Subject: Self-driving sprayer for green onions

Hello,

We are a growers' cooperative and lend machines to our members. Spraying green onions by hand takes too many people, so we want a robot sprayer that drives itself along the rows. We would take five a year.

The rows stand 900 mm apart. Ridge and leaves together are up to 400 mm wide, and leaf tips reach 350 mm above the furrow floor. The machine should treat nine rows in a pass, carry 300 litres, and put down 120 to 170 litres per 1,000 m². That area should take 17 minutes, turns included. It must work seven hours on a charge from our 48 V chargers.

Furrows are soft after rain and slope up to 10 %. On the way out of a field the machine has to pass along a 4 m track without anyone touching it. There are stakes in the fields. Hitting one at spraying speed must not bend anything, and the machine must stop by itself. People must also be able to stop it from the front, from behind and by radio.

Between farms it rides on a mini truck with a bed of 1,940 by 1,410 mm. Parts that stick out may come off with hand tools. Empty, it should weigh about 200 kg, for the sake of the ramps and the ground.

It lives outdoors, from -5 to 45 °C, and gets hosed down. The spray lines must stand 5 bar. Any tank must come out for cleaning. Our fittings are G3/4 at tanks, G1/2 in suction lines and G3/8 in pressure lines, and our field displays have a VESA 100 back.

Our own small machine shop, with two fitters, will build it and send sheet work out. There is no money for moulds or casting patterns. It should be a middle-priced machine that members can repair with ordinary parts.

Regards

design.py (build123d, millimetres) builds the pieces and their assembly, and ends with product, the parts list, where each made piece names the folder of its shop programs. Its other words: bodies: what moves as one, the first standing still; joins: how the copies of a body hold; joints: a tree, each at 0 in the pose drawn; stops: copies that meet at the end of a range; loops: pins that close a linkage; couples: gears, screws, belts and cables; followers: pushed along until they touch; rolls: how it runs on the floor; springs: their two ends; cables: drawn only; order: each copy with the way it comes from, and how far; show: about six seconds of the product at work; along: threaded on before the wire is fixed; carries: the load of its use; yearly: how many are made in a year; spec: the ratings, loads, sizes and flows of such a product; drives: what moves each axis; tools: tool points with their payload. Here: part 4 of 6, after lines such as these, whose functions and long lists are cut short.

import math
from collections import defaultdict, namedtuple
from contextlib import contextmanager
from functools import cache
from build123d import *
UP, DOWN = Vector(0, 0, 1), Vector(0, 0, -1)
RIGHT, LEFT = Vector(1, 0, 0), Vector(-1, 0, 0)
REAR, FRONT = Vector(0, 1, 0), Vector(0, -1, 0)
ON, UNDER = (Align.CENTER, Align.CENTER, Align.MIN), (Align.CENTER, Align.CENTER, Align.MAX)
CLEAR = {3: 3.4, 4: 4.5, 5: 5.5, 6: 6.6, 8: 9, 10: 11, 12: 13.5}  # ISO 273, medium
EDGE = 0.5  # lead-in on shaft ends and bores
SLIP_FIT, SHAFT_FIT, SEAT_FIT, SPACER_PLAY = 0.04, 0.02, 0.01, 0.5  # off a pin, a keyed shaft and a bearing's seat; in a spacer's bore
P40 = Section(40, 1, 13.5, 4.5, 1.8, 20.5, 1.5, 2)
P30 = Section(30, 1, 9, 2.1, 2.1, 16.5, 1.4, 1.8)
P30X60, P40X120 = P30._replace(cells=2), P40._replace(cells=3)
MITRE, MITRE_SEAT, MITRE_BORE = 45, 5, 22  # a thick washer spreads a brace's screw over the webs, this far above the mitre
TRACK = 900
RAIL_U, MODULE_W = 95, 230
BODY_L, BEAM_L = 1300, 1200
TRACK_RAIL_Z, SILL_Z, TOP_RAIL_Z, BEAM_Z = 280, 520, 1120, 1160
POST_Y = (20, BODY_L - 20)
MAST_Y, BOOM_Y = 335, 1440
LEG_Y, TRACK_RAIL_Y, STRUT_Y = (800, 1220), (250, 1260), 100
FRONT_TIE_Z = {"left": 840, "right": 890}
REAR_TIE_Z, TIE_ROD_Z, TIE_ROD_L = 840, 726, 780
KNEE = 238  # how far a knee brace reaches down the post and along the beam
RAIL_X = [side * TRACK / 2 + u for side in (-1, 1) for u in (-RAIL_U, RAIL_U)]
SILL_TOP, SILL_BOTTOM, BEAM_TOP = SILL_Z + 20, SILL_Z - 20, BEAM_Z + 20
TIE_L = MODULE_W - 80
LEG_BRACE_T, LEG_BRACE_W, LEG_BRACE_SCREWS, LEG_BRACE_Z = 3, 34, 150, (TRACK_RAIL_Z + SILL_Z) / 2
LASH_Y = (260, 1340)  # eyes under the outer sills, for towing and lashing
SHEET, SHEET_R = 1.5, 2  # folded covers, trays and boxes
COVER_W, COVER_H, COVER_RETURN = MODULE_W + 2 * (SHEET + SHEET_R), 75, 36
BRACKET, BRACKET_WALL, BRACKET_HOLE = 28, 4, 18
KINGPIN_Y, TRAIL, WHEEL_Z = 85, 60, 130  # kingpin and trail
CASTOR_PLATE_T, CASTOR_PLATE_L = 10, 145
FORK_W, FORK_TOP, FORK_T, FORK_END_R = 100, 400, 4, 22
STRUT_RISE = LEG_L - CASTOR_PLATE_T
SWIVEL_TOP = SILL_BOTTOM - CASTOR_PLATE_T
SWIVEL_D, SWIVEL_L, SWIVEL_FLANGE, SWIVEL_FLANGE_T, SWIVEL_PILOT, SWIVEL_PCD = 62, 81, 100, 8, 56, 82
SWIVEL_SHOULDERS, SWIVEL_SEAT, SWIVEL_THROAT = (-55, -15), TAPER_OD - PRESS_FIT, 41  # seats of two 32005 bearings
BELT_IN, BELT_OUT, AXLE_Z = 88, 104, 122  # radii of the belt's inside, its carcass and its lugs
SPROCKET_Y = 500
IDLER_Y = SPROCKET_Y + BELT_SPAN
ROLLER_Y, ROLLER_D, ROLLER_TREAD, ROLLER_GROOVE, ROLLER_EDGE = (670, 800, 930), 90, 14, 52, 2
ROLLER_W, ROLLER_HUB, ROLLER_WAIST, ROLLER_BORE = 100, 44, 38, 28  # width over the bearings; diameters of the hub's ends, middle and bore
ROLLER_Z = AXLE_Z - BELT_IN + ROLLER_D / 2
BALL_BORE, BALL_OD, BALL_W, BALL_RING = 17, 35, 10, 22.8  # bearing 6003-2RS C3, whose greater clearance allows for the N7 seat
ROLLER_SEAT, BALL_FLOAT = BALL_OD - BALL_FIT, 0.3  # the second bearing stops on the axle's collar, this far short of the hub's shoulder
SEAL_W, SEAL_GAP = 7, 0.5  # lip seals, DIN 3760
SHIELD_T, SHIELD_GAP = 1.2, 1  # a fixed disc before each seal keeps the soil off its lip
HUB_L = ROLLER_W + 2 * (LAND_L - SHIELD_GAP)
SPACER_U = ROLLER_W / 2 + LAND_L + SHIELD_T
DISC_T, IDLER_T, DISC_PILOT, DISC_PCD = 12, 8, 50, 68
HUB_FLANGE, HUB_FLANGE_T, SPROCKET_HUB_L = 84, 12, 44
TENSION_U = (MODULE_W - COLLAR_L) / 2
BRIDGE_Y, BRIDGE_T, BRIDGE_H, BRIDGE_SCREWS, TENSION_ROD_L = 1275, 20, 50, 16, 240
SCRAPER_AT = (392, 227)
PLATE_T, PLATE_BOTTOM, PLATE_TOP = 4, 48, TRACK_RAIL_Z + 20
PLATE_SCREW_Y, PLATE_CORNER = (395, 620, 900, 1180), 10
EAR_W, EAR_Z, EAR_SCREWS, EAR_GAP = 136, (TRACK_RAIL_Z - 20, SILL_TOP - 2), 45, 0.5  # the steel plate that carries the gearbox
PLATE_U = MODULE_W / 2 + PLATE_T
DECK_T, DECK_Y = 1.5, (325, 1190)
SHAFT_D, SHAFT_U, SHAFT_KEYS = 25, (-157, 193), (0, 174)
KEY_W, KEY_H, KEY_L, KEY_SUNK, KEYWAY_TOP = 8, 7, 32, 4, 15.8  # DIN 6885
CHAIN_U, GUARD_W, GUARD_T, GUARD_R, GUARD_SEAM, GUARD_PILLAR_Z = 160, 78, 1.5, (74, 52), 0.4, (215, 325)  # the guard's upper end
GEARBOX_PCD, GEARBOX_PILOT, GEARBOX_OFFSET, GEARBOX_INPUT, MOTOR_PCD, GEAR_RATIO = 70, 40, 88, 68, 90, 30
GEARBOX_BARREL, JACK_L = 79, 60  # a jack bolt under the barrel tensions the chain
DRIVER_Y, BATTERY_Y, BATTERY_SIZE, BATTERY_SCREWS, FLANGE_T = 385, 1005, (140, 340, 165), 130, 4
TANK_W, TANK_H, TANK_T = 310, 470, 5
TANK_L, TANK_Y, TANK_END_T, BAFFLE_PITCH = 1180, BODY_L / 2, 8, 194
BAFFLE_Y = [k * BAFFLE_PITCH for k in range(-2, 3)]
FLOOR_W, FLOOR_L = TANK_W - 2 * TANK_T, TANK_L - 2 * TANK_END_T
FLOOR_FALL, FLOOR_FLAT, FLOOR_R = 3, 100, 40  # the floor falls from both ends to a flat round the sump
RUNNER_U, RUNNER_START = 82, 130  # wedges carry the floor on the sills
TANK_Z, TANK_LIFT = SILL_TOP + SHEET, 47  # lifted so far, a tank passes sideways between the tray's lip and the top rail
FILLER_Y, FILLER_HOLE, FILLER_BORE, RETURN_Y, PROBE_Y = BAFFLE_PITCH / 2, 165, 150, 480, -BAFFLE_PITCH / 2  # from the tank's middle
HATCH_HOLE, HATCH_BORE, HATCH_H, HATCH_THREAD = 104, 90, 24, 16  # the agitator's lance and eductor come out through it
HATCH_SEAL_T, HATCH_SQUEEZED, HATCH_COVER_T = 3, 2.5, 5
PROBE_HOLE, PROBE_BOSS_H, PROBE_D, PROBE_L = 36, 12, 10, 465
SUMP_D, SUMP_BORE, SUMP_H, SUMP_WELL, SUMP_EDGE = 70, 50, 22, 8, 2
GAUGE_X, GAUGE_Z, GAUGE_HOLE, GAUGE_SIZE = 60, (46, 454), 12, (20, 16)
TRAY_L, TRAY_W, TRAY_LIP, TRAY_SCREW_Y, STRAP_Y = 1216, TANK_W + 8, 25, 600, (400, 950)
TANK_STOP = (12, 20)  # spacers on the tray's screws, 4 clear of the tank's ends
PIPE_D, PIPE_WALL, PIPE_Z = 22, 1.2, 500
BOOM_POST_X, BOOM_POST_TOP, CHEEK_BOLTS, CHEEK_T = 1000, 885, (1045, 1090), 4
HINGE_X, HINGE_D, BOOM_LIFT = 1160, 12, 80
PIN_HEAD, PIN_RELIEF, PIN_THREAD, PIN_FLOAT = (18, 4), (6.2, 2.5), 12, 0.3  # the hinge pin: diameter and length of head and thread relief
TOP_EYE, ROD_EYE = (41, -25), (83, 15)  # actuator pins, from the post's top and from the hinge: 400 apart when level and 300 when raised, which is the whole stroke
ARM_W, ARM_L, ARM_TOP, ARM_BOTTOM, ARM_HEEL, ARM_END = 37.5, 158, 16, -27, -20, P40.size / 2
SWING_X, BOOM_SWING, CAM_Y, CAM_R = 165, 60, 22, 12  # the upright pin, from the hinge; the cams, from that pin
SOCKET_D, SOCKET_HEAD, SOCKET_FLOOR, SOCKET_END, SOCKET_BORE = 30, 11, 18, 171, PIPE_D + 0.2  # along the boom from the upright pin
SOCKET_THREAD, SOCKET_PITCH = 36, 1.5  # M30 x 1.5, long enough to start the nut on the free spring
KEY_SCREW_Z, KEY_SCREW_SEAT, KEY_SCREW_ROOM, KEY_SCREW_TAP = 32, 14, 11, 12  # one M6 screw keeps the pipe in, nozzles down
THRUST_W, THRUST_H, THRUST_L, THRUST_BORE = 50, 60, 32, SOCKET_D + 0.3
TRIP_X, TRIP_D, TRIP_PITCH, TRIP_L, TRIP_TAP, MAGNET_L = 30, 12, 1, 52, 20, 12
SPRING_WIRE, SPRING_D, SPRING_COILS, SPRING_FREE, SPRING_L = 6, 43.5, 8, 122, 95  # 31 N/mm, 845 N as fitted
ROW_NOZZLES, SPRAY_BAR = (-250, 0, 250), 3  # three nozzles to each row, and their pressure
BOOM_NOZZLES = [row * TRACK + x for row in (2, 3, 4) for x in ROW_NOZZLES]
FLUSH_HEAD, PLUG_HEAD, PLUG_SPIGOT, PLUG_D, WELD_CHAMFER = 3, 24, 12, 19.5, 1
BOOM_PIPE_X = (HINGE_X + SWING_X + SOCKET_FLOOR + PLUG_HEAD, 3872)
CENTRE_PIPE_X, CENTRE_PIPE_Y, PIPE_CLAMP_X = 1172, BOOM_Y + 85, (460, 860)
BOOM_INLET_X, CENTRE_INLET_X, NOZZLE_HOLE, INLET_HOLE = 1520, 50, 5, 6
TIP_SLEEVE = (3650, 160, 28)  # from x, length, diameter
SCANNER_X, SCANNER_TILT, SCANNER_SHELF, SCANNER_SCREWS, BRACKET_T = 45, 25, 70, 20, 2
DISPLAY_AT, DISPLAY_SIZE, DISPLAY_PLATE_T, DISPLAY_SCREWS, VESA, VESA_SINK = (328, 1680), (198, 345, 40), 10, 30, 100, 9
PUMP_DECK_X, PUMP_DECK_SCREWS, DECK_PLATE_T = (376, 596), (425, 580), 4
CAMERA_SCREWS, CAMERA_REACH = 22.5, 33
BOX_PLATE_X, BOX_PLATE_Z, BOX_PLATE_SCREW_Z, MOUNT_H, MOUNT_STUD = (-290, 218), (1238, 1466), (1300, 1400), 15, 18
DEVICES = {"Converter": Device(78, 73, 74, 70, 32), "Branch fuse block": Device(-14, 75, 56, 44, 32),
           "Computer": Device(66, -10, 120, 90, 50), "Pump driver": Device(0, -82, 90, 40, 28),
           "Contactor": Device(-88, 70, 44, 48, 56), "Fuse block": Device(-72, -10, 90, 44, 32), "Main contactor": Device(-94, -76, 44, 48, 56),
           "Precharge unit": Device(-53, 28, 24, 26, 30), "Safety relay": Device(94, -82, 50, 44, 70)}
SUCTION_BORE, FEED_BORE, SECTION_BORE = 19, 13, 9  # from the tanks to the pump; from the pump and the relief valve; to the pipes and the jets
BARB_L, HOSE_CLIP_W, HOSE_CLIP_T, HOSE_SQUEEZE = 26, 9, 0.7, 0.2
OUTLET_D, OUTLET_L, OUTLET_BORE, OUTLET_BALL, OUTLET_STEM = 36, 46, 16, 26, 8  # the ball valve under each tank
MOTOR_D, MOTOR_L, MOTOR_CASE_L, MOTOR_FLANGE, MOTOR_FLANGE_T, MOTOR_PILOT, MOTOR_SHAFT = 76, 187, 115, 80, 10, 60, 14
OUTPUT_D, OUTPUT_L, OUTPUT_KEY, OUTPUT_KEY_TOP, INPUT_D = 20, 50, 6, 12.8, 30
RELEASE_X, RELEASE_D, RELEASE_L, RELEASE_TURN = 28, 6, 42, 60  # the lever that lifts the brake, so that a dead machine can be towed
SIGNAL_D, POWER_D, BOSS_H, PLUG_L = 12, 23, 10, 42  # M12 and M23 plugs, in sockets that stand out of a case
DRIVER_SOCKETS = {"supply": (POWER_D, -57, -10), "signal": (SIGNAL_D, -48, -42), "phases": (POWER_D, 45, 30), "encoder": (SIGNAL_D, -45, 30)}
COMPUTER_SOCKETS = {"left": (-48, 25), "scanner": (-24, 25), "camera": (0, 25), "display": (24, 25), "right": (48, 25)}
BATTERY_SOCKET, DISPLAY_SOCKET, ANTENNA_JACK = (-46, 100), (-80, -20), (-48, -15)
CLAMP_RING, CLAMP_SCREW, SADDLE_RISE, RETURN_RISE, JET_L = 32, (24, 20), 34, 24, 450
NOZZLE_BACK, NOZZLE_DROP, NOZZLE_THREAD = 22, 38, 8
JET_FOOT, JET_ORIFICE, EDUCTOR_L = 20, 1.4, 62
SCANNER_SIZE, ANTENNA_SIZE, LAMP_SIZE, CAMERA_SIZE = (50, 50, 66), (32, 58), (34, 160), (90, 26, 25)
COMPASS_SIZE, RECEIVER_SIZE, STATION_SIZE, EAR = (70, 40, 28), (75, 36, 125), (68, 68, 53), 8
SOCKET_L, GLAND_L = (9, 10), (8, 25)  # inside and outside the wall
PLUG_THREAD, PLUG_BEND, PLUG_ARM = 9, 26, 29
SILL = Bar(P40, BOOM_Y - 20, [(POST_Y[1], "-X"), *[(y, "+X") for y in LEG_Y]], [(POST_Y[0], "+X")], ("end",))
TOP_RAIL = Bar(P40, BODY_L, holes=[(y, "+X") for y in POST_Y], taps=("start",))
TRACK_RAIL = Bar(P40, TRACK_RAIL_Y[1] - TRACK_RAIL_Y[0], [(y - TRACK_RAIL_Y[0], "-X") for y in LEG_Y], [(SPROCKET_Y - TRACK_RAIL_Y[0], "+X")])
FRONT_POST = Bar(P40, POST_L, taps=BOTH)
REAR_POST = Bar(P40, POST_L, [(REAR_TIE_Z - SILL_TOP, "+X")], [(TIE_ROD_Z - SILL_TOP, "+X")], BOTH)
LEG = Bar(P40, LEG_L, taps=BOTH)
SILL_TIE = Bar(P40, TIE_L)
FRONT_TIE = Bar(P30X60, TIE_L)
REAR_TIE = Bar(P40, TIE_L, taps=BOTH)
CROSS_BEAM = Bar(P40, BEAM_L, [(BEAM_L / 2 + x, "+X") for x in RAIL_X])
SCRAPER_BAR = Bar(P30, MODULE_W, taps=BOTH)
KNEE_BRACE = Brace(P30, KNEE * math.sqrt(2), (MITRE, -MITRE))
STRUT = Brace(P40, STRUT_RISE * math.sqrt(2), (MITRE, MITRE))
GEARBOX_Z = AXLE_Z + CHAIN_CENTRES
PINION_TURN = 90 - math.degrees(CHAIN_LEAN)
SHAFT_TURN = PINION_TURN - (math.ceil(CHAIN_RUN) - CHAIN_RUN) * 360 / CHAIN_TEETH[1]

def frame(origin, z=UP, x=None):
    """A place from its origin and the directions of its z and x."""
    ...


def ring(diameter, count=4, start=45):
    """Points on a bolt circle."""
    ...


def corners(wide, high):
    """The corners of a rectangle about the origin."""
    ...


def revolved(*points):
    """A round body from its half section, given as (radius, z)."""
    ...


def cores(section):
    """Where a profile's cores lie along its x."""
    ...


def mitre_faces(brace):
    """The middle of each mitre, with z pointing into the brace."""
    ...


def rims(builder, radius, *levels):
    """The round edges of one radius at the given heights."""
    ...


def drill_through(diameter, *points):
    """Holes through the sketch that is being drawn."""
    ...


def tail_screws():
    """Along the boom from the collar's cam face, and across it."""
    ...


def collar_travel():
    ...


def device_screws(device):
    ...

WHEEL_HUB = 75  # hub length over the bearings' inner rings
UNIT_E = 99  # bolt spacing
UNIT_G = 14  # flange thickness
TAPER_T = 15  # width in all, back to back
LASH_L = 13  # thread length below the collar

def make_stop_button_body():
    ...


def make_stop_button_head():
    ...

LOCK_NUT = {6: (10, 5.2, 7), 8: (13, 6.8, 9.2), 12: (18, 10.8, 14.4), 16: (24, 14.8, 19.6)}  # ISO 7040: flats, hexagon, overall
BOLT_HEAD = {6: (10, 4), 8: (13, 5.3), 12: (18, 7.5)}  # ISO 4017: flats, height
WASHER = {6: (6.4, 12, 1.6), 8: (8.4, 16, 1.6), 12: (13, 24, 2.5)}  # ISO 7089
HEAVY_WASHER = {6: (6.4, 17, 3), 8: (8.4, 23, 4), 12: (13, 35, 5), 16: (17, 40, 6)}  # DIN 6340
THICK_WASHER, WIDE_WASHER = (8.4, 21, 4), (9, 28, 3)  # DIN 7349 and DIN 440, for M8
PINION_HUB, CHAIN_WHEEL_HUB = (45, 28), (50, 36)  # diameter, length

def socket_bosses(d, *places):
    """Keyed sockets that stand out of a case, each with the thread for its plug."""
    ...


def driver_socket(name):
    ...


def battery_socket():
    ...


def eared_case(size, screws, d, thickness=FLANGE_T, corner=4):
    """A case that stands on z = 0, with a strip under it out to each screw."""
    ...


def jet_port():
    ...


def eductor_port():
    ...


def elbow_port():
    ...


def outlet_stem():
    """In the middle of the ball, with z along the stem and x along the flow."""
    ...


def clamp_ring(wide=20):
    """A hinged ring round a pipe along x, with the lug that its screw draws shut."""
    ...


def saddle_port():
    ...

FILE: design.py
def make_pipe_clamp():
    """Holds the centre pipe off a profile; its foot lies toward -y."""
    reach = CENTRE_PIPE_Y - BOOM_Y - 20
    with BuildPart() as clamp:
        with BuildSketch(Plane.XZ.offset(reach)):
            with Locations((CLAMP_SCREW[0] / 2, CLAMP_SCREW[1] / 2)):
                RectangleRounded(CLAMP_SCREW[0] + 20, CLAMP_SCREW[1] + 20, 4)
            drill_through(CLEAR[6], CLAMP_SCREW)
        extrude(amount=-FLANGE_T)
        Box(18, reach, 16, align=(Align.CENTER, Align.MAX, Align.CENTER))
        clamp_ring()
    return clamp.part


# ======== Electrics and sensors ========

def device(name):
    spec = DEVICES[name]
    return eared_case((spec.w, spec.h, spec.high), [(x - spec.x, 0) for x, _ in device_screws(spec)], 4, 2, 3)


def make_converter():
    return device("Converter")


def computer_socket(name):
    return Pos(*COMPUTER_SOCKETS[name], DEVICES["Computer"].high)


def make_computer():
    with BuildPart() as computer:
        add(device("Computer"))
        socket_bosses(SIGNAL_D, *map(computer_socket, COMPUTER_SOCKETS))
        with Locations((*ANTENNA_JACK, DEVICES["Computer"].high)):  # an MCX jack: its plug passes a gland
            Cylinder(3, BOSS_H, align=ON)
    return computer.part


def make_pump_driver():
    return device("Pump driver")


def make_contactor():
    return device("Contactor")


def make_main_contactor():
    return device("Main contactor")


def make_precharge_unit():
    return device("Precharge unit")


def make_safety_relay():
    return device("Safety relay")


def make_fuse_block():
    return device("Fuse block")


def make_branch_fuse_block():
    return device("Branch fuse block")


def make_start_button():
    return revolved((0, -36), (9, -36), (9, -16), (11, -16), (11, 0), (14.5, 0), (14.5, 7), (11.5, 9), (11.5, 7.5), (0, 8.5))


def make_charge_socket():
    return revolved((0, -26), (9, -26), (9, -14), (11, -14), (11, 0), (15, 0), (15, 3), (13, 3), (13, 12), (0, 12))


def isolator_spindle(room=0):
    """A splined spindle on the rotor that bridges the contacts."""
    return revolved((0, -24 - room), (14 + room, -24 - room), (14 + room, room - 12), (3 + room, room - 12), (3 + room, 22), (0, 22))


def make_isolator():
    """Its shoulder lies behind the wall, on z = 0."""
    with BuildPart() as switch:
        Box(40, 40, 36, align=UNDER)
        Cylinder(11, 9, align=ON)
        add(isolator_spindle(0.1), mode=Mode.SUBTRACT)
    return switch.part


def make_isolator_spindle():
    return isolator_spindle()


def make_isolator_knob():
    with BuildPart() as knob:
        add(revolved((0, 9), (17, 9), (17, 3), (23, 3), (23, 13), (0, 13)))
        with BuildSketch(Plane.XY.offset(13)):
            SlotOverall(52, 12)
        extrude(amount=16)
        Cylinder(3, 22, align=ON, mode=Mode.SUBTRACT)
    return knob.part


def make_socket():
    """M12, rear mounted; its flange lies behind the lid, on z = 0."""
    inside, outside = SOCKET_L
    return revolved((0, -inside), (8, -inside), (8, -3), (10, -3), (10, 0), (8, 0), (8, outside), (6, outside), (6, 1), (0, 1))


def make_data_socket():
    return make_socket()


def angled_plug(d):
    """The cable leaves along +x."""
    r = d / 2
    with BuildPart() as plug:
        add(revolved((0, 0), (r, 0), (r, PLUG_THREAD), (r + 4, PLUG_THREAD), (r + 4, 15), (r + 2, 15), (r + 2, PLUG_BEND + r), (r - 1, PLUG_BEND + r + 2), (0, PLUG_BEND + r + 2)))
        with Locations(frame((0, 0, PLUG_BEND), RIGHT)):
            Cone(min(r + 1, 10), 0.75 * r, PLUG_ARM, align=ON)
    return plug.part


def make_angled_plug():
    return angled_plug(SIGNAL_D)


def make_data_plug():
    return angled_plug(SIGNAL_D)


def make_battery_plug():
    return angled_plug(POWER_D)


def straight_plug(d):
    r = d / 2
    return revolved((0, 0), (r, 0), (r, PLUG_THREAD), (r + 2.5, PLUG_THREAD), (r + 2.5, 19), (r + 1, 19), (r + 1, PLUG_L - 9), (0.75 * r, PLUG_L), (0, PLUG_L))


def make_signal_plug():
    return straight_plug(SIGNAL_D)


def make_power_plug():
    return straight_plug(POWER_D)


def display_socket():
    return frame((*DISPLAY_SOCKET, 0), DOWN, FRONT)


def make_display_case():
    """Its back lies on z = 0; VESA 100."""
    wide, high, deep = DISPLAY_SIZE
    with BuildPart() as case:
        with BuildSketch():
            RectangleRounded(wide, high, 6)
        extrude(amount=deep)
        chamfer(case.faces().sort_by(Axis.Z)[0].edges(), 4)
        with Locations((0, 0, deep)):
            Box(wide - 22, high - 30, 3, align=UNDER, mode=Mode.SUBTRACT)
        with Locations(*corners(VESA, VESA)):
            Cylinder(2, 9, align=ON, mode=Mode.SUBTRACT)
        socket_bosses(SIGNAL_D, display_socket())
    return case.part


def make_display_screen():
    wide, high, deep = DISPLAY_SIZE
    with BuildPart() as screen:
        with Locations((0, 0, deep - 3)):
            Box(wide - 25, high - 33, 2, align=ON)
    return screen.part


def make_scanner_base():
    with BuildPart() as base:
        with BuildSketch():
            RectangleRounded(*SCANNER_SIZE[:2], 4)
        extrude(amount=SCANNER_SIZE[2] - 40)
        with Locations((0, -SCANNER_SCREWS), (0, SCANNER_SCREWS)):
            Cylinder(2, 9, align=ON, mode=Mode.SUBTRACT)
    return base.part

def make_scanner_window():
    top = SCANNER_SIZE[2]
    return revolved((0, top - 40), (24, top - 40), (22, top - 3), (19, top), (0, top))


def make_antenna():
    """A helical satellite antenna on an M8 stud."""
    across, high = ANTENNA_SIZE
    with BuildPart() as antenna:
        Cylinder(across / 2, high, align=ON)
        fillet(rims(antenna, across / 2, high), 10)
        Cylinder(4, 15, align=UNDER)
    return antenna.part


def make_camera():
    """Hangs under z = 0 and looks toward -y."""
    wide, deep, high = CAMERA_SIZE
    with BuildPart() as camera:
        with BuildSketch(Plane.XZ):
            RectangleRounded(wide, high, 8, align=(Align.CENTER, Align.MAX))
        extrude(amount=deep / 2, both=True)
        with Locations(*[frame((x, -deep / 2, -high / 2), FRONT) for x in (-30, -12, 20, 33)]):
            Cylinder(4.5, 1.5, align=UNDER, mode=Mode.SUBTRACT)  # lenses
        with Locations((-CAMERA_SCREWS, 0), (CAMERA_SCREWS, 0)):
            Cylinder(2, 8, align=UNDER, mode=Mode.SUBTRACT)
    return camera.part


def ears(size):
    """Screws on both sides of a case."""
    return [(side * (size[0] / 2 + EAR), 0) for side in (-1, 1)]


def make_lamp():
    across, high = LAMP_SIZE
    with BuildPart() as lamp:
        add(eared_case((across + 2, across + 2, 16), ears(LAMP_SIZE), 6))
        add(revolved((0, 16), (across / 2 - 1, 16), (across / 2 - 1, high - 62), (across / 2, high - 62), (across / 2, high - 5), (across / 2 - 5, high), (0, high)))
    return lamp.part


def make_compass():
    return eared_case(COMPASS_SIZE, ears(COMPASS_SIZE), 6)


def make_radio_receiver():
    """Stands above a front tie; its tab is screwed to the tie's rear face, which is y = 0."""
    wide, deep, high = RECEIVER_SIZE
    with BuildPart() as receiver:
        with Locations((0, FLANGE_T - deep / 2, 17)):
            Box(wide, deep, high, align=ON)
        fillet(receiver.edges().filter_by(Axis.Y), 6)
        with BuildSketch(Plane.XZ):
            with Locations((0, 10)):
                RectangleRounded(60, 40, 4)
            drill_through(CLEAR[6], (-20, 0), (20, 0))
        extrude(amount=-FLANGE_T)
    return receiver.part


def make_trip_switch():
    """Its face lies on z = 0, and its lead leaves at the top."""
    return revolved((0, 0), (TRIP_D / 2, 0), (TRIP_D / 2, TRIP_L - 3), (4, TRIP_L), (0, TRIP_L))


def make_trip_magnet():
    with BuildPart() as magnet:
        Cylinder(TRIP_D / 2, MAGNET_L, align=ON)
        with Locations((0, 0, MAGNET_L)):
            Box(TRIP_D, 1.6, 2, align=UNDER, mode=Mode.SUBTRACT)
    return magnet.part


def make_stop_station():
    with BuildPart() as station:
        add(eared_case(STATION_SIZE, ears(STATION_SIZE), 6, corner=6))
        with Locations((0, 0, STATION_SIZE[2])):
            add(make_stop_button_body())
    return station.part


def make_stop_station_head():
    return make_stop_button_head()


# ======== The build: every copy with its place, its body and its step ========

PLACES, BODIES, SLOT_NUTS = defaultdict(list), defaultdict(list), defaultdict(list)
PROFILES, FASTENERS, PLACE_OF = {}, {}, {}
JOINS, JOINTS, STOPS, LOOPS, COUPLES, FOLLOWERS, SPRINGS, DRIVES, WHEELS, TOOLS, CABLES, FLOWS = ([] for _ in range(12))
STEPS, BODY = [[]], ["frame"]
SIDES = {"left": -1, "right": 1}
SCREW_LENGTHS = (6, 8, 10, 12, 16, 20, 25, 30, 35, 40, 45, 50, 55)
STANDARDS = {"Cap screw": "ISO4762", "Button screw": "ISO7380", "Countersunk screw": "ISO10642", "Set screw": "ISO4026", "Hexagon bolt": "ISO4017",
             "Threaded rod": "ROD", "Nut": "ISO4032", "Lock nut": "ISO7040", "Washer": "ISO7089", "Nylon washer": "NYLON"}
# Thread lock holds the screws of frame, running gear and booms, and seals those that hold the devices in a box
LOCKED = {"Button screw M3x6", "Button screw M4x6", "Button screw M8x16", "Button screw M8x20", "Button screw M8x25", "Button screw M10x25",
          "Button screw M4x10", "Button screw M6x20", "Cap screw M5x20", "Cap screw M6x12", "Cap screw M8x20", "Cap screw M8x25", "Cap screw M8x30", "Cap screw M8x45", "Cap screw M8x55", "Cap screw M8x70",
          "Cap screw M8x90", "Cap screw M12x30", "Hexagon bolt M6x16", "Set screw M6x12", f"Threaded rod M8x{TENSION_ROD_L}"}
BARBS = []


def xyz(vector):
    return [round(value, 4) + 0 for value in vector]


def spot(place, x=0, y=0, z=0):
    return (place * Pos(x, y, z)).position


def way_of(place, direction=UP):
    """Where a direction of a piece points once it is placed."""
    return (place * Pos(direction)).position - place.position


def placed(piece, shape):
    return [place * shape for place in PLACES[piece]]


def new(piece, place, body=None):
    """One more copy of a piece; returns its name."""
    PLACES[piece].append(place)
    name = f"{piece}-{len(PLACES[piece])}"
    PLACE_OF[name] = place
    BODIES[body or BODY[-1]].append(name)
    return name


def put(copies, way=None, travel=60, side=None, across=250, **words):
    """A step; what can't come straight from outside is brought in from a side first."""
    if side:
        words["path"] = [xyz(way * travel), xyz(side * across)]
    elif way:
        words.update({"from": xyz(way.normalized()), "travel": travel})
    STEPS[-1].append({"put": list(copies), **words})
    return copies


def fit(piece, place, way=None, travel=60, body=None, **words):
    return put([new(piece, place, body)], way, travel, **words)[0]


def join(how, first, *others):
    JOINS.extend([first, other, how] for other in others)


def hinge(name, on, at, axis, **words):
    JOINTS.append({"name": name, "type": "hinge", "on": on, "moves": name, "at": xyz(at), "axis": xyz(axis), **words})


def flow(inlet, outlet, bar, bore, **valves):
    FLOWS.append({"of": "water", "bar": bar, "in": xyz(inlet), "out": xyz(outlet), "bore": bore, **valves})


@contextmanager
def moving(body):
    BODY.append(body)
    yield body
    BODY.pop()


@contextmanager
def on_bench(name):
    STEPS.append([])
    yield
    steps = STEPS.pop()
    STEPS[-1].append({"group": name, "steps": steps})


@contextmanager
def group(name, way=None, travel=100, **words):
    """What is fitted inside is built on the bench first."""
    with on_bench(name):
        yield
    put(["@" + name], way, travel, **words)


def fasteners(kind, d, length, places, way=None, travel=None, side=None):
    """Standard parts of one size, each along the z of its place."""
    size = f"M{d}x{length}" if length else f"M{d}"
    piece = f"{kind} {size}" + " with thread lock" * (f"{kind} {size}" in LOCKED)
    FASTENERS[piece] = {"bought": f"{STANDARDS[kind]} {size}", "finish": "white plastic" if "Nylon" in kind else "zinc steel"}
    copies = [new(piece, place) for place in places]
    return put(copies, way or way_of(places[0]), travel or (length or 2 * d) + 6, side)


def screws(kind, d, length, seats, way, **words):
    return fasteners(kind + " screw", d, length, [frame(seat, way) for seat in seats], **words)


def nuts(kind, d, seats, way):
    return fasteners(kind, d, None, [frame(seat, way) for seat in seats])


def washers(d, seats, way, kind="Washer"):
    """Returns the seats on top of them."""
    nuts(kind, d, seats, way)
    return [seat + way * WASHER[d][2] for seat in seats]


def heavy_washers(d, seats, way):
    put([new(f"Heavy washer M{d}", frame(seat, way)) for seat in seats], way, 2 * d + 6)
    return [seat + way * HEAVY_WASHER[d][2] for seat in seats]


def profile(piece, bar, start, along, x, way=None, travel=60):
    name = fit(piece, frame(start, along, x), way, travel)
    PROFILES[name] = bar
    return name


def profile_at(point):
    """The profile that a point lies in."""
    for name, bar in PROFILES.items():
        x, y, z = (PLACE_OF[name].inverse() * Pos(point)).position
        if abs(x) < bar.section.size * bar.section.cells / 2 and abs(y) < bar.section.size / 2 and 0 < z < bar.length:
            return name


def slot_nut(d, face, way):
    """In the groove behind a point on a profile's face; returns that profile's section."""
    host = profile_at(face - way * 3)
    bar = PROFILES[host]
    along = way_of(PLACE_OF[host])
    inward = along if (face - PLACE_OF[host].position).dot(along) < bar.length / 2 else -along
    nut = "Hammer nut" if bar.section.size == P30.size else f"Slot nut M{d}"
    SLOT_NUTS[host].append(new(nut, frame(face - way * bar.section.lip, way, inward)))
    return bar.section


def slot_screws(kind, d, faces, way, grip, **words):
    """Screws through what lies on a profile, each into a nut in the groove; as long as the groove allows."""
    groove = min([slot_nut(d, face, way).groove for face in faces])
    length = max(length for length in SCREW_LENGTHS if length <= grip + groove - 0.5)
    return screws(kind, d, length, [face + way * grip for face in faces], way, **words)


def through_screws(faces, way):
    """Through a 40 profile into the groove of another; heavy washers bridge the slot under their heads."""
    heavy_washers(8, [face + way * P40.size for face in faces], way)
    slot_screws("Cap", 8, faces, way, P40.size + HEAVY_WASHER[8][2])


def rubber_mounts(places):
    """Mounts that stand on a plate, with lock nuts behind it."""
    way = way_of(places[0])
    put([new("Rubber mount", place) for place in places], way, MOUNT_STUD + 6)
    fasteners("Lock nut", 6, None, [place * frame((0, 0, -DECK_PLATE_T), DOWN) for place in places], travel=MOUNT_STUD + 6)


def barbs(fitting, bore, *ports, travel=BARB_L):
    """Notes where hoses will be pushed on."""
    BARBS.extend((fitting, bore, PLACE_OF[fitting] * port, travel, BODY[-1]) for port in ports)


def plug_in(piece, socket, **words):
    """Screws a plug into a socket that stands out of a case."""
    return fit(piece, socket * Pos(0, 0, BOSS_H - PLUG_THREAD), way_of(socket), PLUG_THREAD + 2, **words)


def core_screws(faces, way, section=P40, length=45):
    """Cap screws from a profile's counterbores into the cores of the profiles that butt on it."""
    return screws("Cap", 8, length, [face - way * section.groove for face in faces], way)


def brackets(*spots, side=FRONT):
    """Corner brackets, each given by its corner and the directions of its legs."""
    for corner, first, second in spots:
        fit("Corner bracket", frame(corner, second, first), first + second, 20)
        for leg, way in ((first, second), (second, first)):
            slot_screws("Button", 6, [corner + leg * BRACKET_HOLE], way, BRACKET_WALL, travel=32, side=side)


def brace(piece, spec, start, end, normal, way, grips=(0, 0)):
    """A mitred brace from a face with the given normal."""
    along = (end - start).normalized()
    place = frame(start, along, along - normal * math.sqrt(2))
    fit(piece, place, way)
    for mitre, grip in zip(mitre_faces(spec), grips):
        seat = place * mitre
        fit("Thick washer", seat * Pos(0, 0, MITRE_SEAT), way_of(seat), 70, side=way)
        slot_screws("Cap", 8, [seat.position - way_of(seat) * grip], way_of(seat), MITRE_SEAT + THICK_WASHER[2] + grip, travel=80, side=way)


def end_caps(end, *profiles):
    for name in profiles:
        bar = PROFILES[name]
        place = PLACE_OF[name] * (Pos(0, 0, bar.length) if end == "end" else Rot(180, 0, 0))
        join("press", name, fit(f"End cap {bar.section.size}", place, way_of(place), 16))


def with_slot_nuts(steps):
    """Each profile gets its nuts on the bench, slid in from its end."""
    for step in steps:
        name = step.get("put", [None])[0]
        if "group" in step:
            yield {**step, "steps": list(with_slot_nuts(step["steps"]))}
        elif name in SLOT_NUTS:
            slide = {"put": SLOT_NUTS[name], "from": xyz(way_of(PLACE_OF[name])), "travel": round(PROFILES[name].length + 20)}
            yield {"group": f"{name} with nuts", "steps": [{"put": [name]}, slide]}
            yield {**step, "put": [f"@{name} with nuts"]}
        else:
            yield step


class Module:
    """One of the two side modules."""

    def __init__(self, side):
        self.side, self.out = side, RIGHT * SIDES[side]

    def at(self, u, y, z):
        return self.out * (TRACK / 2 + u) + Vector(0, y, z)

    def both(self, y, z, u=RAIL_U):
        return [self.at(-u, y, z), self.at(u, y, z)]

    def name(self, thing):
        return f"{self.side} {thing}"

    def on_deck(self, y):
        return Pos(self.at(0, y, PLATE_TOP + DECK_T))

    def plate_at(self, u, thickness, y=0, z=0):
        """The place of a plate that is drawn in y and z and lies outside of u."""
        face = self.at(u, y, z)
        return frame(face if u * SIDES[self.side] > 0 else face + LEFT * thickness, RIGHT, REAR)


def build_lower_frame(m):
    def track_rail(u, way):
        return profile("Track rail", TRACK_RAIL, m.at(u, TRACK_RAIL_Y[0], TRACK_RAIL_Z), REAR, UP, way)

    rails = [track_rail(-RAIL_U, None)]
    fit("Crawler deck", Pos(m.at(0, 0, PLATE_TOP)), UP)
    rails.append(track_rail(RAIL_U, DOWN))
    for y in LEG_Y:
        for foot in m.both(y, PLATE_TOP):
            profile("Leg", LEG, foot, UP, RIGHT, UP)
    core_screws([foot for y in LEG_Y for foot in m.both(y, TRACK_RAIL_Z - 20)], DOWN)
    sills = [profile("Sill", SILL, start, REAR, UP, UP) for start in m.both(0, SILL_Z)]
    core_screws([top for y in LEG_Y for top in m.both(y, SILL_TOP)], UP)
    for y, way in zip(LEG_Y, (FRONT, REAR)):
        cross = frame(m.at(0, y, LEG_BRACE_Z) + way * 20, way, RIGHT)
        fit("Leg brace", cross, way, 10, side=m.out)
        slot_screws("Button", 8, [spot(cross, *hole) for hole in corners(2 * RAIL_U, LEG_BRACE_SCREWS)], way, LEG_BRACE_T)
    for seat in (m.at(RAIL_U, y, SILL_BOTTOM) for y in LASH_Y):
        slot_nut(8, seat, DOWN)
        fit("Lashing eye", frame(seat, DOWN, REAR), DOWN, LASH_L + 2, side=m.out)
    profile("Sill tie", SILL_TIE, m.at(-TIE_L / 2, POST_Y[0], SILL_Z), m.out, UP, FRONT)
    fit("Castor plate", Pos(m.at(0, 0, SWIVEL_TOP)), DOWN)
    slot_screws("Button", 8, m.both(POST_Y[0], SILL_BOTTOM, TIE_L / 3), DOWN, CASTOR_PLATE_T)
    for foot in m.both(POST_Y[0], SILL_TOP):
        profile("Front post", FRONT_POST, foot, UP, RIGHT, UP)
    screws("Cap", 8, 70, m.both(POST_Y[0], SWIVEL_TOP), DOWN)
    for u in (-RAIL_U, RAIL_U):
        outward = m.out * (u / RAIL_U)
        brace("Strut", STRUT, m.at(u, STRUT_Y + STRUT_RISE, PLATE_TOP), m.at(u, STRUT_Y, SWIVEL_TOP), UP, outward, (0, CASTOR_PLATE_T))
        profile("Rear post", REAR_POST, m.at(u, POST_Y[1], SILL_TOP), UP, outward, UP)
    core_screws(m.both(POST_Y[1], SILL_BOTTOM), DOWN)
    profile("Rear tie", REAR_TIE, m.at(-TIE_L / 2, POST_Y[1], REAR_TIE_Z), m.out, UP, REAR)
    for outward in (m.out, -m.out):
        core_screws([m.at(0, POST_Y[1], REAR_TIE_Z) + outward * MODULE_W / 2], outward)
    tie = m.at(0, POST_Y[0], FRONT_TIE_Z[m.side])
    profile("Front tie", FRONT_TIE, tie - m.out * TIE_L / 2, m.out, UP, FRONT)
    brackets(*[(tie - inward * TIE_L / 2 + edge * P30.size, inward, edge) for inward in (LEFT, RIGHT) for edge in (UP, DOWN)])
    end_caps("start", *rails, *sills)
    end_caps("end", *rails)


def guard_pillar(m, z):
    fit("Guard pillar", frame(m.at(PLATE_U, SPROCKET_Y, z), m.out), m.out)
    screws("Button", 6, 12, [m.at(MODULE_W / 2, SPROCKET_Y, z)], -m.out)


def build_track_plate(m, piece, sign, sprocket):
    """A side plate with its bearing unit, and the guard's lower pillar on the outer one."""
    outward, face = m.out * sign, m.at(sign * PLATE_U, SPROCKET_Y, AXLE_Z)
    with group(m.name(piece.lower()), outward, 100):
        fit(piece, m.plate_at(sign * MODULE_W / 2, PLATE_T))
        unit = frame(face, outward, REAR)
        put([new("Bearing unit housing", unit), new("Bearing unit outer ring", unit), new("Bearing unit inner ring", unit, sprocket)], outward)
        bolts = [face + REAR * y for y in (-UNIT_E / 2, UNIT_E / 2)]
        seats = washers(12, [bolt + outward * UNIT_G for bolt in bolts], outward)
        fasteners("Hexagon bolt", 12, 40, [frame(seat, outward) for seat in seats])
        nuts("Lock nut", 12, [bolt - outward * PLATE_T for bolt in bolts], -outward)
        if sign > 0:
            guard_pillar(m, GUARD_PILLAR_Z[0])
    slot_screws("Button", 8, [m.at(sign * MODULE_W / 2, y, TRACK_RAIL_Z) for y in PLATE_SCREW_Y], outward, PLATE_T)


def screw_crawler_side(m, sign):
    """From a side plate into the axles, the scraper bar and the tension bridge."""
    outward = m.out * sign
    axles = [m.at(sign * PLATE_U, *axle) for axle in ((IDLER_Y, AXLE_Z), *[(y, ROLLER_Z) for y in ROLLER_Y])]
    bars = [m.at(sign * PLATE_U, *end) for end in (SCRAPER_AT, *[(BRIDGE_Y, AXLE_Z + z) for z in (-BRIDGE_SCREWS, BRIDGE_SCREWS)])]
    put([new("Wide washer", frame(axle, outward)) for axle in axles], outward, 20)
    screws("Button", 8, 20, bars + [axle + outward * WIDE_WASHER[2] for axle in axles], outward)


def build_track_wheel(m, name, piece, spacer, centre):
    """A roller or the idler's hub, on two ball bearings and a fixed axle; lip seals run on hard lands behind shields, with grease packed behind them."""
    middle = frame(centre, m.out, REAR)
    hub = fit(piece, middle * Pos(0, 0, -BALL_FLOAT / 2), body=name)
    for way in (-m.out, m.out):
        seat = frame(centre + way * (ROLLER_W / 2 - BALL_W), way)
        inner, outer = put([new("Ball bearing inner ring", seat), new("Ball bearing outer ring", seat, name)], way, 90)
        join("press", hub, outer)
        if way == -m.out:
            fit("Roller axle", middle, m.out, MODULE_W)
    for way in (-m.out, m.out):
        fit("Seal land", frame(centre + way * ROLLER_W / 2, way), way, 80)
        join("press", hub, fit("Roller seal", frame(centre + way * (HUB_L / 2 - 2 * SEAL_GAP), -way), way, 80, name))
        fit("Mud shield", frame(centre + way * (SPACER_U - SHIELD_T), way), way, 80)
        fit(spacer, frame(centre + way * SPACER_U, way, REAR), way, 80)
    hinge(name, "frame", centre, RIGHT)
    return hub


def bolt_disc(piece, face):
    """The disc's outer face lies on the given place, and its hub's flange behind it."""
    disc = fit(piece, face, -way_of(face), 180)
    screws("Cap", 8, 25, [spot(face, x, y) for x, y in ring(DISC_PCD)], -way_of(face))
    return disc


def set_screw(hub, along, shaft):
    """Bears on the shaft, a quarter turn from the key."""
    fasteners("Set screw", 6, 12, [hub * frame((0, shaft / 2 + 12, along), REAR)])


def turned(degrees):
    """From straight down toward the rear."""
    return DOWN.rotate(Axis.X, degrees)


def build_gearmotor(m, pinion, rotor):
    face = m.at(MODULE_W / 2, SPROCKET_Y, GEARBOX_Z)
    crossing = face - m.out * GEARBOX_OFFSET
    flange = frame(crossing + REAR * GEARBOX_INPUT, FRONT, UP)
    release = flange * Pos(RELEASE_X, 0, -MOTOR_L)
    with group(m.name("gearbox plate"), m.out):
        fit("Gearbox plate", m.plate_at(MODULE_W / 2, PLATE_T))
        guard_pillar(m, GUARD_PILLAR_Z[1])
    slot_screws("Button", 8, [m.at(MODULE_W / 2, SPROCKET_Y + y, z) for y in (-EAR_SCREWS, EAR_SCREWS) for z in (TRACK_RAIL_Z, SILL_Z)], m.out, PLATE_T)
    deck = m.at(RAIL_U, SPROCKET_Y, PLATE_TOP + DECK_T)
    with group(m.name("jack"), UP, 30, side=-m.out, across=300):
        fasteners("Hexagon bolt", 8, JACK_L, [Pos(m.at(RAIL_U, SPROCKET_Y, GEARBOX_Z - GEARBOX_BARREL / 2 - BOLT_HEAD[8][1]))])
        for k in (1, 0):
            fasteners("Nut", 8, None, [Pos(deck + UP * (WASHER[8][2] + k * LOCK_NUT[8][1]))], DOWN, JACK_L)
        fasteners("Washer", 8, None, [Pos(deck)], DOWN, JACK_L)
    with group(m.name("gearmotor"), -m.out, 200):
        _, output, coupling = put([new("Gearbox case", frame(face, m.out, REAR)), new("Gearbox output", frame(face, m.out, turned(PINION_TURN)), pinion),
                                   new("Gearbox input", frame(crossing, REAR, UP), rotor)])
        motor = put([new("Motor rotor", flange, rotor), *[new("Motor " + part, flange) for part in ("stator", "case", "brake", "encoder")],
                     new("Release switch", flange * Pos(0, 0, -MOTOR_L)), new("Motor cover", flange), new("Brake lever", release, m.name("brake release"))], REAR)
        screws("Cap", 5, 20, [(flange * Pos(x, y, -MOTOR_FLANGE_T)).position for x, y in ring(MOTOR_PCD)], REAR)
    seats = washers(6, [face + m.out * PLATE_T + Vector(0, y, z) for y, z in ring(GEARBOX_PCD)], m.out)
    # Hexagon heads: a spanner reaches them behind the chain, to tension it
    fasteners("Hexagon bolt", 6, 16, [frame(seat, m.out) for seat in seats])
    hinge(pinion, "frame", face, RIGHT)
    hinge(rotor, "frame", crossing, REAR)
    hinge(m.name("brake release"), "frame", release.position, REAR * SIDES[m.side], range=[0, RELEASE_TURN], holds_by=motor[-2:])
    COUPLES.append({"follows": rotor, "drive": pinion, "ratio": GEAR_RATIO * SIDES[m.side], "between": [coupling, output], "unit": True})
    return motor[1], motor[0]


def build_crawler(m):
    track, pinion, idler = m.name("track"), m.name("pinion"), m.name("idler")
    centre, rear = m.at(0, SPROCKET_Y, AXLE_Z), m.at(0, IDLER_Y, AXLE_Z)
    shaft = frame(centre, m.out, turned(SHAFT_TURN))
    keys = [shaft * frame((SHAFT_D / 2 - KEY_SUNK, 0, u), RIGHT, UP) for u in SHAFT_KEYS]

    build_track_plate(m, "Inner track plate", -1, track)
    rollers = {m.name(f"roller {number}"): m.at(0, y, ROLLER_Z) for number, y in enumerate(ROLLER_Y, 1)}
    with group(m.name("running gear"), m.out, 320):
        with on_bench(m.name("sprocket")), moving(track):
            fit("Drive shaft", shaft)
            fit("Parallel key", keys[0], way_of(keys[0]), 12)
            fit("Sprocket hub", shaft, -m.out, 220)
            sprocket = bolt_disc("Sprocket disc", shaft * Pos(0, 0, -DISC_T / 2))
            for way in (-m.out, m.out):
                fit("Shaft spacer", frame(centre + way * SPROCKET_HUB_L / 2, way), way, 180)
        with on_bench(idler):
            hub = PLACE_OF[build_track_wheel(m, idler, "Idler hub", "Tension collar", rear)].position
            with moving(idler):
                followers = {idler: [bolt_disc("Idler disc", frame(hub + way * (ROLLER_GROOVE / 2 + IDLER_T), -way, REAR)) for way in (-m.out, m.out)][0]}
        for roller, axle in rollers.items():
            with on_bench(roller):
                followers[roller] = build_track_wheel(m, roller, "Track roller", "Roller spacer", axle)
        # The endless belt is laid round the loose wheels, and all goes in together with the idler forward in its slots
        put(["@" + name for name in (m.name("sprocket"), idler, *rollers)])
        belt = fit("Rubber track", frame(centre, RIGHT, REAR), in_place="wound")
    profile("Scraper bar", SCRAPER_BAR, m.at(-MODULE_W / 2, *SCRAPER_AT), m.out, UP, m.out)
    fit("Tension bridge", frame(m.at(0, BRIDGE_Y, AXLE_Z), RIGHT, REAR), m.out)
    screw_crawler_side(m, -1)
    build_track_plate(m, "Outer track plate", 1, track)
    screw_crawler_side(m, 1)
    rod_end = IDLER_Y + BALL_BORE / 2 + 1 + TENSION_ROD_L
    fasteners("Threaded rod", 8, TENSION_ROD_L, [frame(end, REAR) for end in m.both(rod_end, AXLE_Z, TENSION_U)])
    seats, spare = m.both(BRIDGE_Y + BRIDGE_T / 2, AXLE_Z, TENSION_U), rod_end - BRIDGE_Y
    fasteners("Washer", 8, None, [frame(seat, REAR) for seat in seats], travel=spare)
    for k in range(2):
        fasteners("Nut", 8, None, [frame(seat + REAR * (WASHER[8][2] + k * LOCK_NUT[8][1]), REAR) for seat in seats], travel=spare)

    motor = build_gearmotor(m, pinion, m.name("rotor"))
    with moving(track):
        fit("Parallel key", keys[1], way_of(keys[1]), 12)
        chain_wheel = fit("Chain wheel", shaft * Pos(0, 0, CHAIN_U), m.out)
        set_screw(shaft, CHAIN_U + CHAIN_WHEEL_HUB[1] / 2, SHAFT_D - SHAFT_FIT)
    with moving(pinion):
        place = frame(m.at(CHAIN_U, SPROCKET_Y, GEARBOX_Z), -m.out, turned(PINION_TURN))
        small = fit("Pinion", place, m.out)
        set_screw(place, PINION_HUB[1] / 2, OUTPUT_D)
    chain = fit("Chain", frame(place.position, RIGHT, DOWN), in_place="wound")
    guard = frame(m.at(PLATE_U, SPROCKET_Y, AXLE_Z), m.out, UP.cross(m.out))
    with group(m.name("chain guard"), m.out):
        join("weld", fit("Chain guard band", guard), fit("Chain guard face", guard * Pos(0, 0, GUARD_W), m.out))
    screws("Button", 6, 12, [m.at(PLATE_U + GUARD_W + GUARD_T, SPROCKET_Y, z) for z in GUARD_PILLAR_Z], m.out)

    for piece, y, rows in (("Motor driver", DRIVER_Y, (0,)), ("Battery", BATTERY_Y, (-BATTERY_SCREWS, BATTERY_SCREWS))):
        fit(piece, m.on_deck(y), -m.out, 240)
        for u, outward in ((-RAIL_U, -m.out), (RAIL_U, m.out)):
            slot_screws("Button", 6, [m.at(u, y + row, PLATE_TOP) for row in rows], UP, DECK_T + FLANGE_T, side=outward)
    for name, (d, _, _) in DRIVER_SOCKETS.items():
        plug_in("Power plug" if d == POWER_D else "Signal plug", m.on_deck(DRIVER_Y) * driver_socket(name))
    plug_in("Battery plug", m.on_deck(BATTERY_Y) * battery_socket(), side=UP)

    hinge(track, "frame", centre, RIGHT)
    COUPLES.append({"follows": pinion, "drive": track, "between": [small, chain_wheel], "belt": chain})
    COUPLES.extend({"follows": name, "drive": track, "between": [wheel, sprocket], "belt": belt} for name, wheel in followers.items())
    # 1.6 N m through 30 to 1 and 2 to 1, less losses
    DRIVES.append({"joint": track, "by": list(motor), "rated": 83, "peak": 150, "speed": 300, "brake": True})
    WHEELS.append([track, sprocket])


def build_castor(m):
    fork, wheel = m.name("swivel"), m.name("wheel")
    top, head = m.at(0, KINGPIN_Y, SWIVEL_TOP), m.at(0, KINGPIN_Y, FORK_TOP)
    axle, depth = m.at(0, KINGPIN_Y + TRAIL, WHEEL_Z), P40X120.size * P40X120.cells
    with group(fork, DOWN):
        housing = fit("Swivel housing", Pos(top))
        for shoulder, way in zip(SWIVEL_SHOULDERS, (DOWN, UP)):
            seat = frame(top + UP * shoulder, way)
            outer, _ = put([new("Taper bearing outer ring", seat), new("Taper bearing inner ring", seat, fork)], way)
            join("press", housing, outer)
        join("press", housing, fit("Swivel seal", Pos(top + UP * (EDGE - SWIVEL_L)), DOWN))
        with moving(fork):
            fit("Swivel spindle", Pos(head), DOWN, 130)
            nuts("Lock nut", 16, heavy_washers(16, [top + UP * (SWIVEL_SHOULDERS[1] + TAPER_T)], UP), UP)
        join("press", housing, fit("Grease cap", Pos(top + UP * CASTOR_PLATE_T), UP))
    bolts = [top + Vector(x, y) for x, y in ring(SWIVEL_PCD)]
    screws("Cap", 8, 30, [bolt + DOWN * SWIVEL_FLANGE_T for bolt in bolts], DOWN)
    nuts("Lock nut", 8, [bolt + UP * CASTOR_PLATE_T for bolt in bolts], UP)

    def fork_plate(sign):
        way = m.out * sign
        fit("Fork plate", m.plate_at(sign * FORK_W / 2, FORK_T, KINGPIN_Y, FORK_TOP), way)
        screws("Button", 8, 25, [head + way * (FORK_W / 2 + FORK_T) + UP * (z - depth / 2) for z in cores(P40X120)], way)

    with moving(fork):
        fit("Fork head", frame(head + DOWN * depth / 2 + LEFT * FORK_W / 2, RIGHT, UP), DOWN, 130)
        # The fork head is hollow: the shank takes the bending, and this screw only keeps the fork on, at 20 N m
        screws("Cap", 12, 30, heavy_washers(12, [head + DOWN * depth], DOWN), DOWN)
        fork_plate(-1)
        with group(wheel, m.out):
            hub = frame(axle - m.out * WHEEL_HUB / 2, m.out, DOWN.rotate(Axis.X, 120))
            tyre = put([new("Wheel " + part, hub, wheel) for part in ("tyre", "tube", "rim", "bearings")])[0]
            fit("Wheel axle", frame(axle, m.out), m.out, 120)
            for way in (-m.out, m.out):
                fit("Wheel spacer", frame(axle + way * WHEEL_HUB / 2, way), way, 20)
        fork_plate(1)
        for way in (-m.out, m.out):
            screws("Button", 10, 25, [axle + way * (FORK_W / 2 + FORK_T)], way)
    hinge(fork, "frame", head, UP)
    hinge(wheel, fork, axle, RIGHT)
    WHEELS.append([wheel, tyre])


def tank_outlet(m):
    return frame(m.at(0, TANK_Y, TANK_Z - SUMP_H), DOWN, REAR)


def outlet_valve(m):
    return frame(spot(tank_outlet(m) * elbow_port()), REAR, m.out)


def on_tank(m, y, z=0):
    return Pos(m.at(0, TANK_Y + y, TANK_Z + TANK_H + z))


def tank_return(m):
    return on_tank(m, RETURN_Y, HATCH_H + HATCH_SQUEEZED)


def build_tank_tray(m):
    fit("Tank tray", Pos(m.at(0, TANK_Y, SILL_TOP)), UP)
    faces = [face for y in (-TRAY_SCREW_Y, TRAY_SCREW_Y) for face in m.both(TANK_Y + y, SILL_TOP)]
    put([new("Tank stop", Pos(face + UP * SHEET)) for face in faces], UP, 30)
    washers(6, [face + UP * (SHEET + TANK_STOP[1]) for face in faces], UP)
    slot_screws("Cap", 6, faces, UP, SHEET + TANK_STOP[1] + WASHER[6][2])


def build_tank_outlet(m):
    """A ball valve right at the sump shuts the tank off; its lever is reached from outside, between sill and motor."""
    valve, name = outlet_valve(m), m.name("outlet valve")
    with group(m.name("tank outlet"), path=[xyz(DOWN * 14), xyz(m.out * -45), xyz(DOWN * 22), xyz(m.out * -200)]):
        fit("Sump elbow", tank_outlet(m))
        body, lever = put([new("Outlet valve body", valve), new("Outlet valve lever", valve * outlet_stem(), name)], REAR, 16)
    barbs(body, SUCTION_BORE, Pos(0, 0, OUTLET_L))
    hinge(name, "frame", spot(valve * outlet_stem()), LEFT, range=[0, 90], holds_by=[body, lever])
    flow(spot(tank_outlet(m), z=SUMP_WELL / 2 - SUMP_H), spot(valve, z=OUTLET_L + BARB_L - 2), 0.05, 15, open={name: 0}, shut={name: 90})


def build_agitator(m):
    """Lifted off its seal, the lance is moved rearward until the eductor passes the hatch."""
    fit("Hatch seal", on_tank(m, RETURN_Y, HATCH_H), UP, 20)
    with group(m.name("lance"), path=[xyz(UP * 20), xyz(REAR * EDUCTOR_L / 2), xyz(UP * (JET_L + 120))]):
        jet = fit("Return jet", tank_return(m))
        fit("Eductor", tank_return(m) * eductor_port(), FRONT, 12)
    fit("Hatch ring", on_tank(m, RETURN_Y), UP, 160)
    barbs(jet, SECTION_BORE, jet_port())


def build_tank(m):
    """It goes into the finished frame from the side, and comes out that way for cleaning, without what is screwed on."""
    floor, filler = m.at(0, TANK_Y, TANK_Z), on_tank(m, FILLER_Y)
    with group(m.name("tank"), UP, TANK_LIFT, side=m.out, across=TANK_W + 20):
        base = fit("Tank floor", Pos(floor))
        runners = put([new("Tank runner", frame(floor + RIGHT * u - way.cross(UP) * TANK_T / 2, way.cross(UP), way))
                       for way in (FRONT, REAR) for u in (-RUNNER_U, RUNNER_U)], DOWN)
        sides = [fit("Tank side", frame(floor + way * FLOOR_W / 2, way, UP.cross(way)), way) for way in (LEFT, RIGHT)]
        ends = [fit(piece, frame(floor + way * FLOOR_L / 2, way, UP.cross(way)), way) for piece, way in (("Tank end", FRONT), ("Tank rear end", REAR))]
        baffles = put([new("Tank baffle", frame(floor + REAR * (y + TANK_T / 2), FRONT, RIGHT)) for y in BAFFLE_Y], UP, TANK_H)
        with group(m.name("tank top"), UP):
            lid = fit("Tank top", on_tank(m, 0, -TANK_T))
            necks = [fit(piece, on_tank(m, y), UP) for piece, y in (("Filler neck", FILLER_Y), ("Hatch neck", RETURN_Y), ("Probe boss", PROBE_Y))]
        sump = fit("Sump", frame(floor, UP, REAR), DOWN)
        join("weld", base, *sides, *ends, *runners, sump)  # by extruded PP rod
        join("weld", lid, *sides, *ends, *necks)
        for side in sides:
            join("weld", side, *ends, *baffles)
        join("weld", ends[1], fit("Sight gauge", frame(floor + REAR * TANK_L / 2 + RIGHT * GAUGE_X, REAR, LEFT), REAR, 20))
    for y in STRAP_Y:
        join("tie", lid, fit("Tank strap", frame(m.at(0, y, TANK_Z), FRONT, RIGHT), in_place="tied"))
    fit("Filler basket", filler, UP, 280)
    fit("Filler lid", filler, UP, 24, side=m.out)
    build_agitator(m)
    # The tanks balance, so one level sensor reads both
    fit("Level sensor" if m.side == "right" else "Probe plug", on_tank(m, PROBE_Y, PROBE_BOSS_H), UP, PROBE_L + 120)
    build_tank_outlet(m)
    TOOLS.append({"on": base, "at": xyz(floor + REAR * FLOOR_FLAT / 3 + UP * TANK_T), "payload_kg": 150})


def build_top_rails(m):
    rails = [profile("Top rail", TOP_RAIL, start, REAR, UP, UP) for start in m.both(0, TOP_RAIL_Z)]
    for u, outward in ((-RAIL_U, -m.out), (RAIL_U, m.out)):
        brackets(*[(m.at(u, y, TOP_RAIL_Z - 20) + way * 20, way, DOWN) for y, way in zip(POST_Y, (REAR, FRONT))], side=outward)
    fit("Corner cover", frame(m.at(0, -SHEET, TOP_RAIL_Z + 20 - COVER_H / 2), REAR, LEFT), FRONT)
    screws("Button", 8, 16, m.both(-SHEET, TOP_RAIL_Z), FRONT)
    end_caps("end", *rails)


RECEIVER_AT = Vector(TRACK / 2, POST_Y[0] + P30.size / 2, FRONT_TIE_Z["right"] + P30.size / 2)
STATION_AT = Vector(-TRACK / 2, BODY_L, REAR_TIE_Z)


def build_module(side, way):
    m = Module(side)
    with group(m.name("module"), way, 200):
        build_lower_frame(m)
        build_crawler(m)
        build_castor(m)
        if side == "right":
            fit("Radio receiver", Pos(RECEIVER_AT), REAR)
            slot_screws("Button", 6, [RECEIVER_AT + RIGHT * x for x in (-20, 20)], REAR, FLANGE_T)
        build_tank_tray(m)
        build_top_rails(m)

def build_portal():
    inner = RAIL_X[2]
    build_module("left", None)
    with group("tie rod", RIGHT):
        fasteners("Threaded rod", 8, TIE_ROD_L, [frame((TIE_ROD_L / 2, POST_Y[1], TIE_ROD_Z), RIGHT)])
        for way in (LEFT, RIGHT):
            seat = frame(way * (inner - 20) + Vector(0, POST_Y[1], TIE_ROD_Z), -way)
            fasteners("Nut", 8, None, [seat * Pos(0, 0, WASHER[8][2])], way, 70)
            fasteners("Washer", 8, None, [seat], way, 70)
    build_module("right", RIGHT)
    for way in (LEFT, RIGHT):
        nuts("Lock nut", 8, washers(8, [way * (inner + 20) + Vector(0, POST_Y[1], TIE_ROD_Z)], way), way)
    beams = []
    for y, outward in zip(POST_Y, (FRONT, REAR)):
        beams.append(profile("Cross beam", CROSS_BEAM, (-BEAM_L / 2, y, BEAM_Z), RIGHT, UP, UP))
        core_screws([Vector(x, y, BEAM_TOP) for x in RAIL_X], UP, length=90)
        for way in (LEFT, RIGHT):
            corner = way * (inner - 20) + Vector(0, y, BEAM_Z - 20)
            brace("Knee brace", KNEE_BRACE, corner + DOWN * KNEE, corner - way * KNEE, -way, outward)
    beams.append(profile("Cross beam", CROSS_BEAM, (-BEAM_L / 2, BOOM_Y, SILL_Z), RIGHT, REAR, REAR))
    core_screws([Vector(x, BOOM_Y + 20, SILL_Z) for x in RAIL_X], REAR)
    end_caps("start", *beams)
    end_caps("end", *beams)


def build_spray_pipe(pipe, fittings, way, travel):
    """Sleeves, nozzles and other fittings, each given by its piece and place."""
    for copy in put([new(piece, place) for piece, place in fittings], way, travel):
        join("glue" if "sleeve" in copy else "clamp", pipe, copy)
        if "saddle" in copy:
            barbs(copy, SECTION_BORE, saddle_port())
    put([new("Nozzle tip", place * Pos(0, -NOZZLE_BACK, -NOZZLE_DROP)) for piece, place in fittings if piece == "Nozzle body"], DOWN, 14)


def nozzle_at(point):
    return "Nozzle body", frame(point, UP, LEFT)


def spray_flow(saddle, nozzle):
    flow(spot(saddle, z=SADDLE_RISE), spot(nozzle_at(nozzle)[1], 0, -NOZZLE_BACK, -NOZZLE_DROP - NOZZLE_THREAD), SPRAY_BAR, 4)


def flush_end(pipe, end, way):
    join("weld", pipe, fit("Flush end", frame(end, way), way, 20))
    fit("Flush plug", frame(end + way * FLUSH_HEAD, way), way, 14)


def actuator_place(s):
    """At the upper pin, with z along the rod and the motor on the outer side."""
    top = Vector(s * (BOOM_POST_X + TOP_EYE[0]), BOOM_Y, BOOM_POST_TOP + TOP_EYE[1])
    eye = Vector(s * (HINGE_X + ROD_EYE[0]), BOOM_Y, PIPE_Z + ROD_EYE[1])
    return frame(top, eye - top, (REAR * s).cross(eye - top)), eye


def trip_switch(s):
    return Pos(s * (HINGE_X + TRIP_X), BOOM_Y, PIPE_Z + ARM_BOTTOM)


def boom_inlet(s):
    return frame((s * BOOM_INLET_X, BOOM_Y, PIPE_Z), REAR, RIGHT * s)


def pivot_bushes(eye, pivot, axis):
    for way in (axis, -axis):
        join("press", eye, fit("Hinge bush", frame(pivot + way * ARM_W / 2, way), way, 20))


def pivot_pin(pivot, axis):
    fit("Hinge pin", frame(pivot + axis * (20 + CHEEK_T), axis), axis, 80)
    nuts("Lock nut", 8, washers(8, [pivot - axis * (20 + CHEEK_T + PIN_FLOAT)], -axis), -axis)


def build_break_back(side, arm, cheek):
    """The pipe in its socket, which swings on an upright pin against the spring."""
    s = SIDES[side]
    out, boom, swing, slide = RIGHT * s, f"{side} boom", f"{side} swing", f"{side} collar"

    def at(x):
        return out * x + Vector(0, BOOM_Y, PIPE_Z)

    barrel, (root, tip) = frame(at(HINGE_X + SWING_X), out, REAR), BOOM_PIPE_X
    seats = CAM_R + THRUST_L, CAM_R + THRUST_L + SPRING_L
    with group(f"{side} socket", out), moving(swing):
        socket = fit("Boom socket", barrel)
        pivot_bushes(socket, barrel.position, UP)
    with moving(boom):
        pivot_pin(barrel.position, UP)
    tail = frame(barrel.position + DOWN * THRUST_H / 2, DOWN, out)
    with moving(slide):
        collar = fit("Thrust collar", barrel * Pos(0, 0, CAM_R), out, SOCKET_END)
        with group(f"{side} tail", DOWN, 30):
            fit("Boom tail", tail)
            fit("Trip magnet", tail * Pos(TRIP_X - SWING_X, 0), DOWN, 12)
            fit("Panel nut M12", tail * Pos(TRIP_X - SWING_X, 0, CHEEK_T), DOWN, 12)
        screws("Button", 6, 20, [spot(tail, CAM_R + x, y, CHEEK_T) for x, y in tail_screws()], DOWN)
    with moving(swing):
        spring = fit("Boom spring", barrel * Pos(0, 0, seats[0]), out, SOCKET_END)
        fit("Spring nut", barrel * Pos(0, 0, seats[1]), out, SOCKET_THREAD)
        with group(f"{side} pipe", out, SOCKET_END):
            pipe = fit("Boom pipe", frame(at(root), out, REAR))
            join("weld", pipe, fit("Pipe plug", frame(at(root), -out, REAR), -out, 20))
            flush_end(pipe, at(tip), out)
            fittings = [("Tip sleeve", frame(at(TIP_SLEEVE[0]), out)), ("Inlet saddle", boom_inlet(s)), *[nozzle_at(at(x)) for x in BOOM_NOZZLES]]
            build_spray_pipe(pipe, fittings, out, tip - root)
        screws("Cap", 6, 12, [spot(barrel, KEY_SCREW_SEAT, 0, KEY_SCREW_Z)], REAR, travel=30)
    spray_flow(boom_inlet(s), at(BOOM_NOZZLES[-1]))

    hinge(swing, boom, barrel.position, UP * s, range=[-BOOM_SWING, BOOM_SWING], holds_by=[collar, cheek])
    STOPS.extend({"joint": swing, "at": angle, "between": [socket, arm]} for angle in (-BOOM_SWING, BOOM_SWING))
    JOINTS.append({"name": slide, "type": "slide", "on": swing, "moves": slide, "at": xyz(PLACE_OF[collar].position), "axis": xyz(out),
                   "range": [0, round(collar_travel(), 2)]})
    FOLLOWERS.append({"joint": slide, "between": [collar, cheek], "toward": -1})
    SPRINGS.append({"copy": spring, "from": [slide, xyz(spot(barrel, z=seats[0]))], "to": [swing, xyz(spot(barrel, z=seats[1]))]})
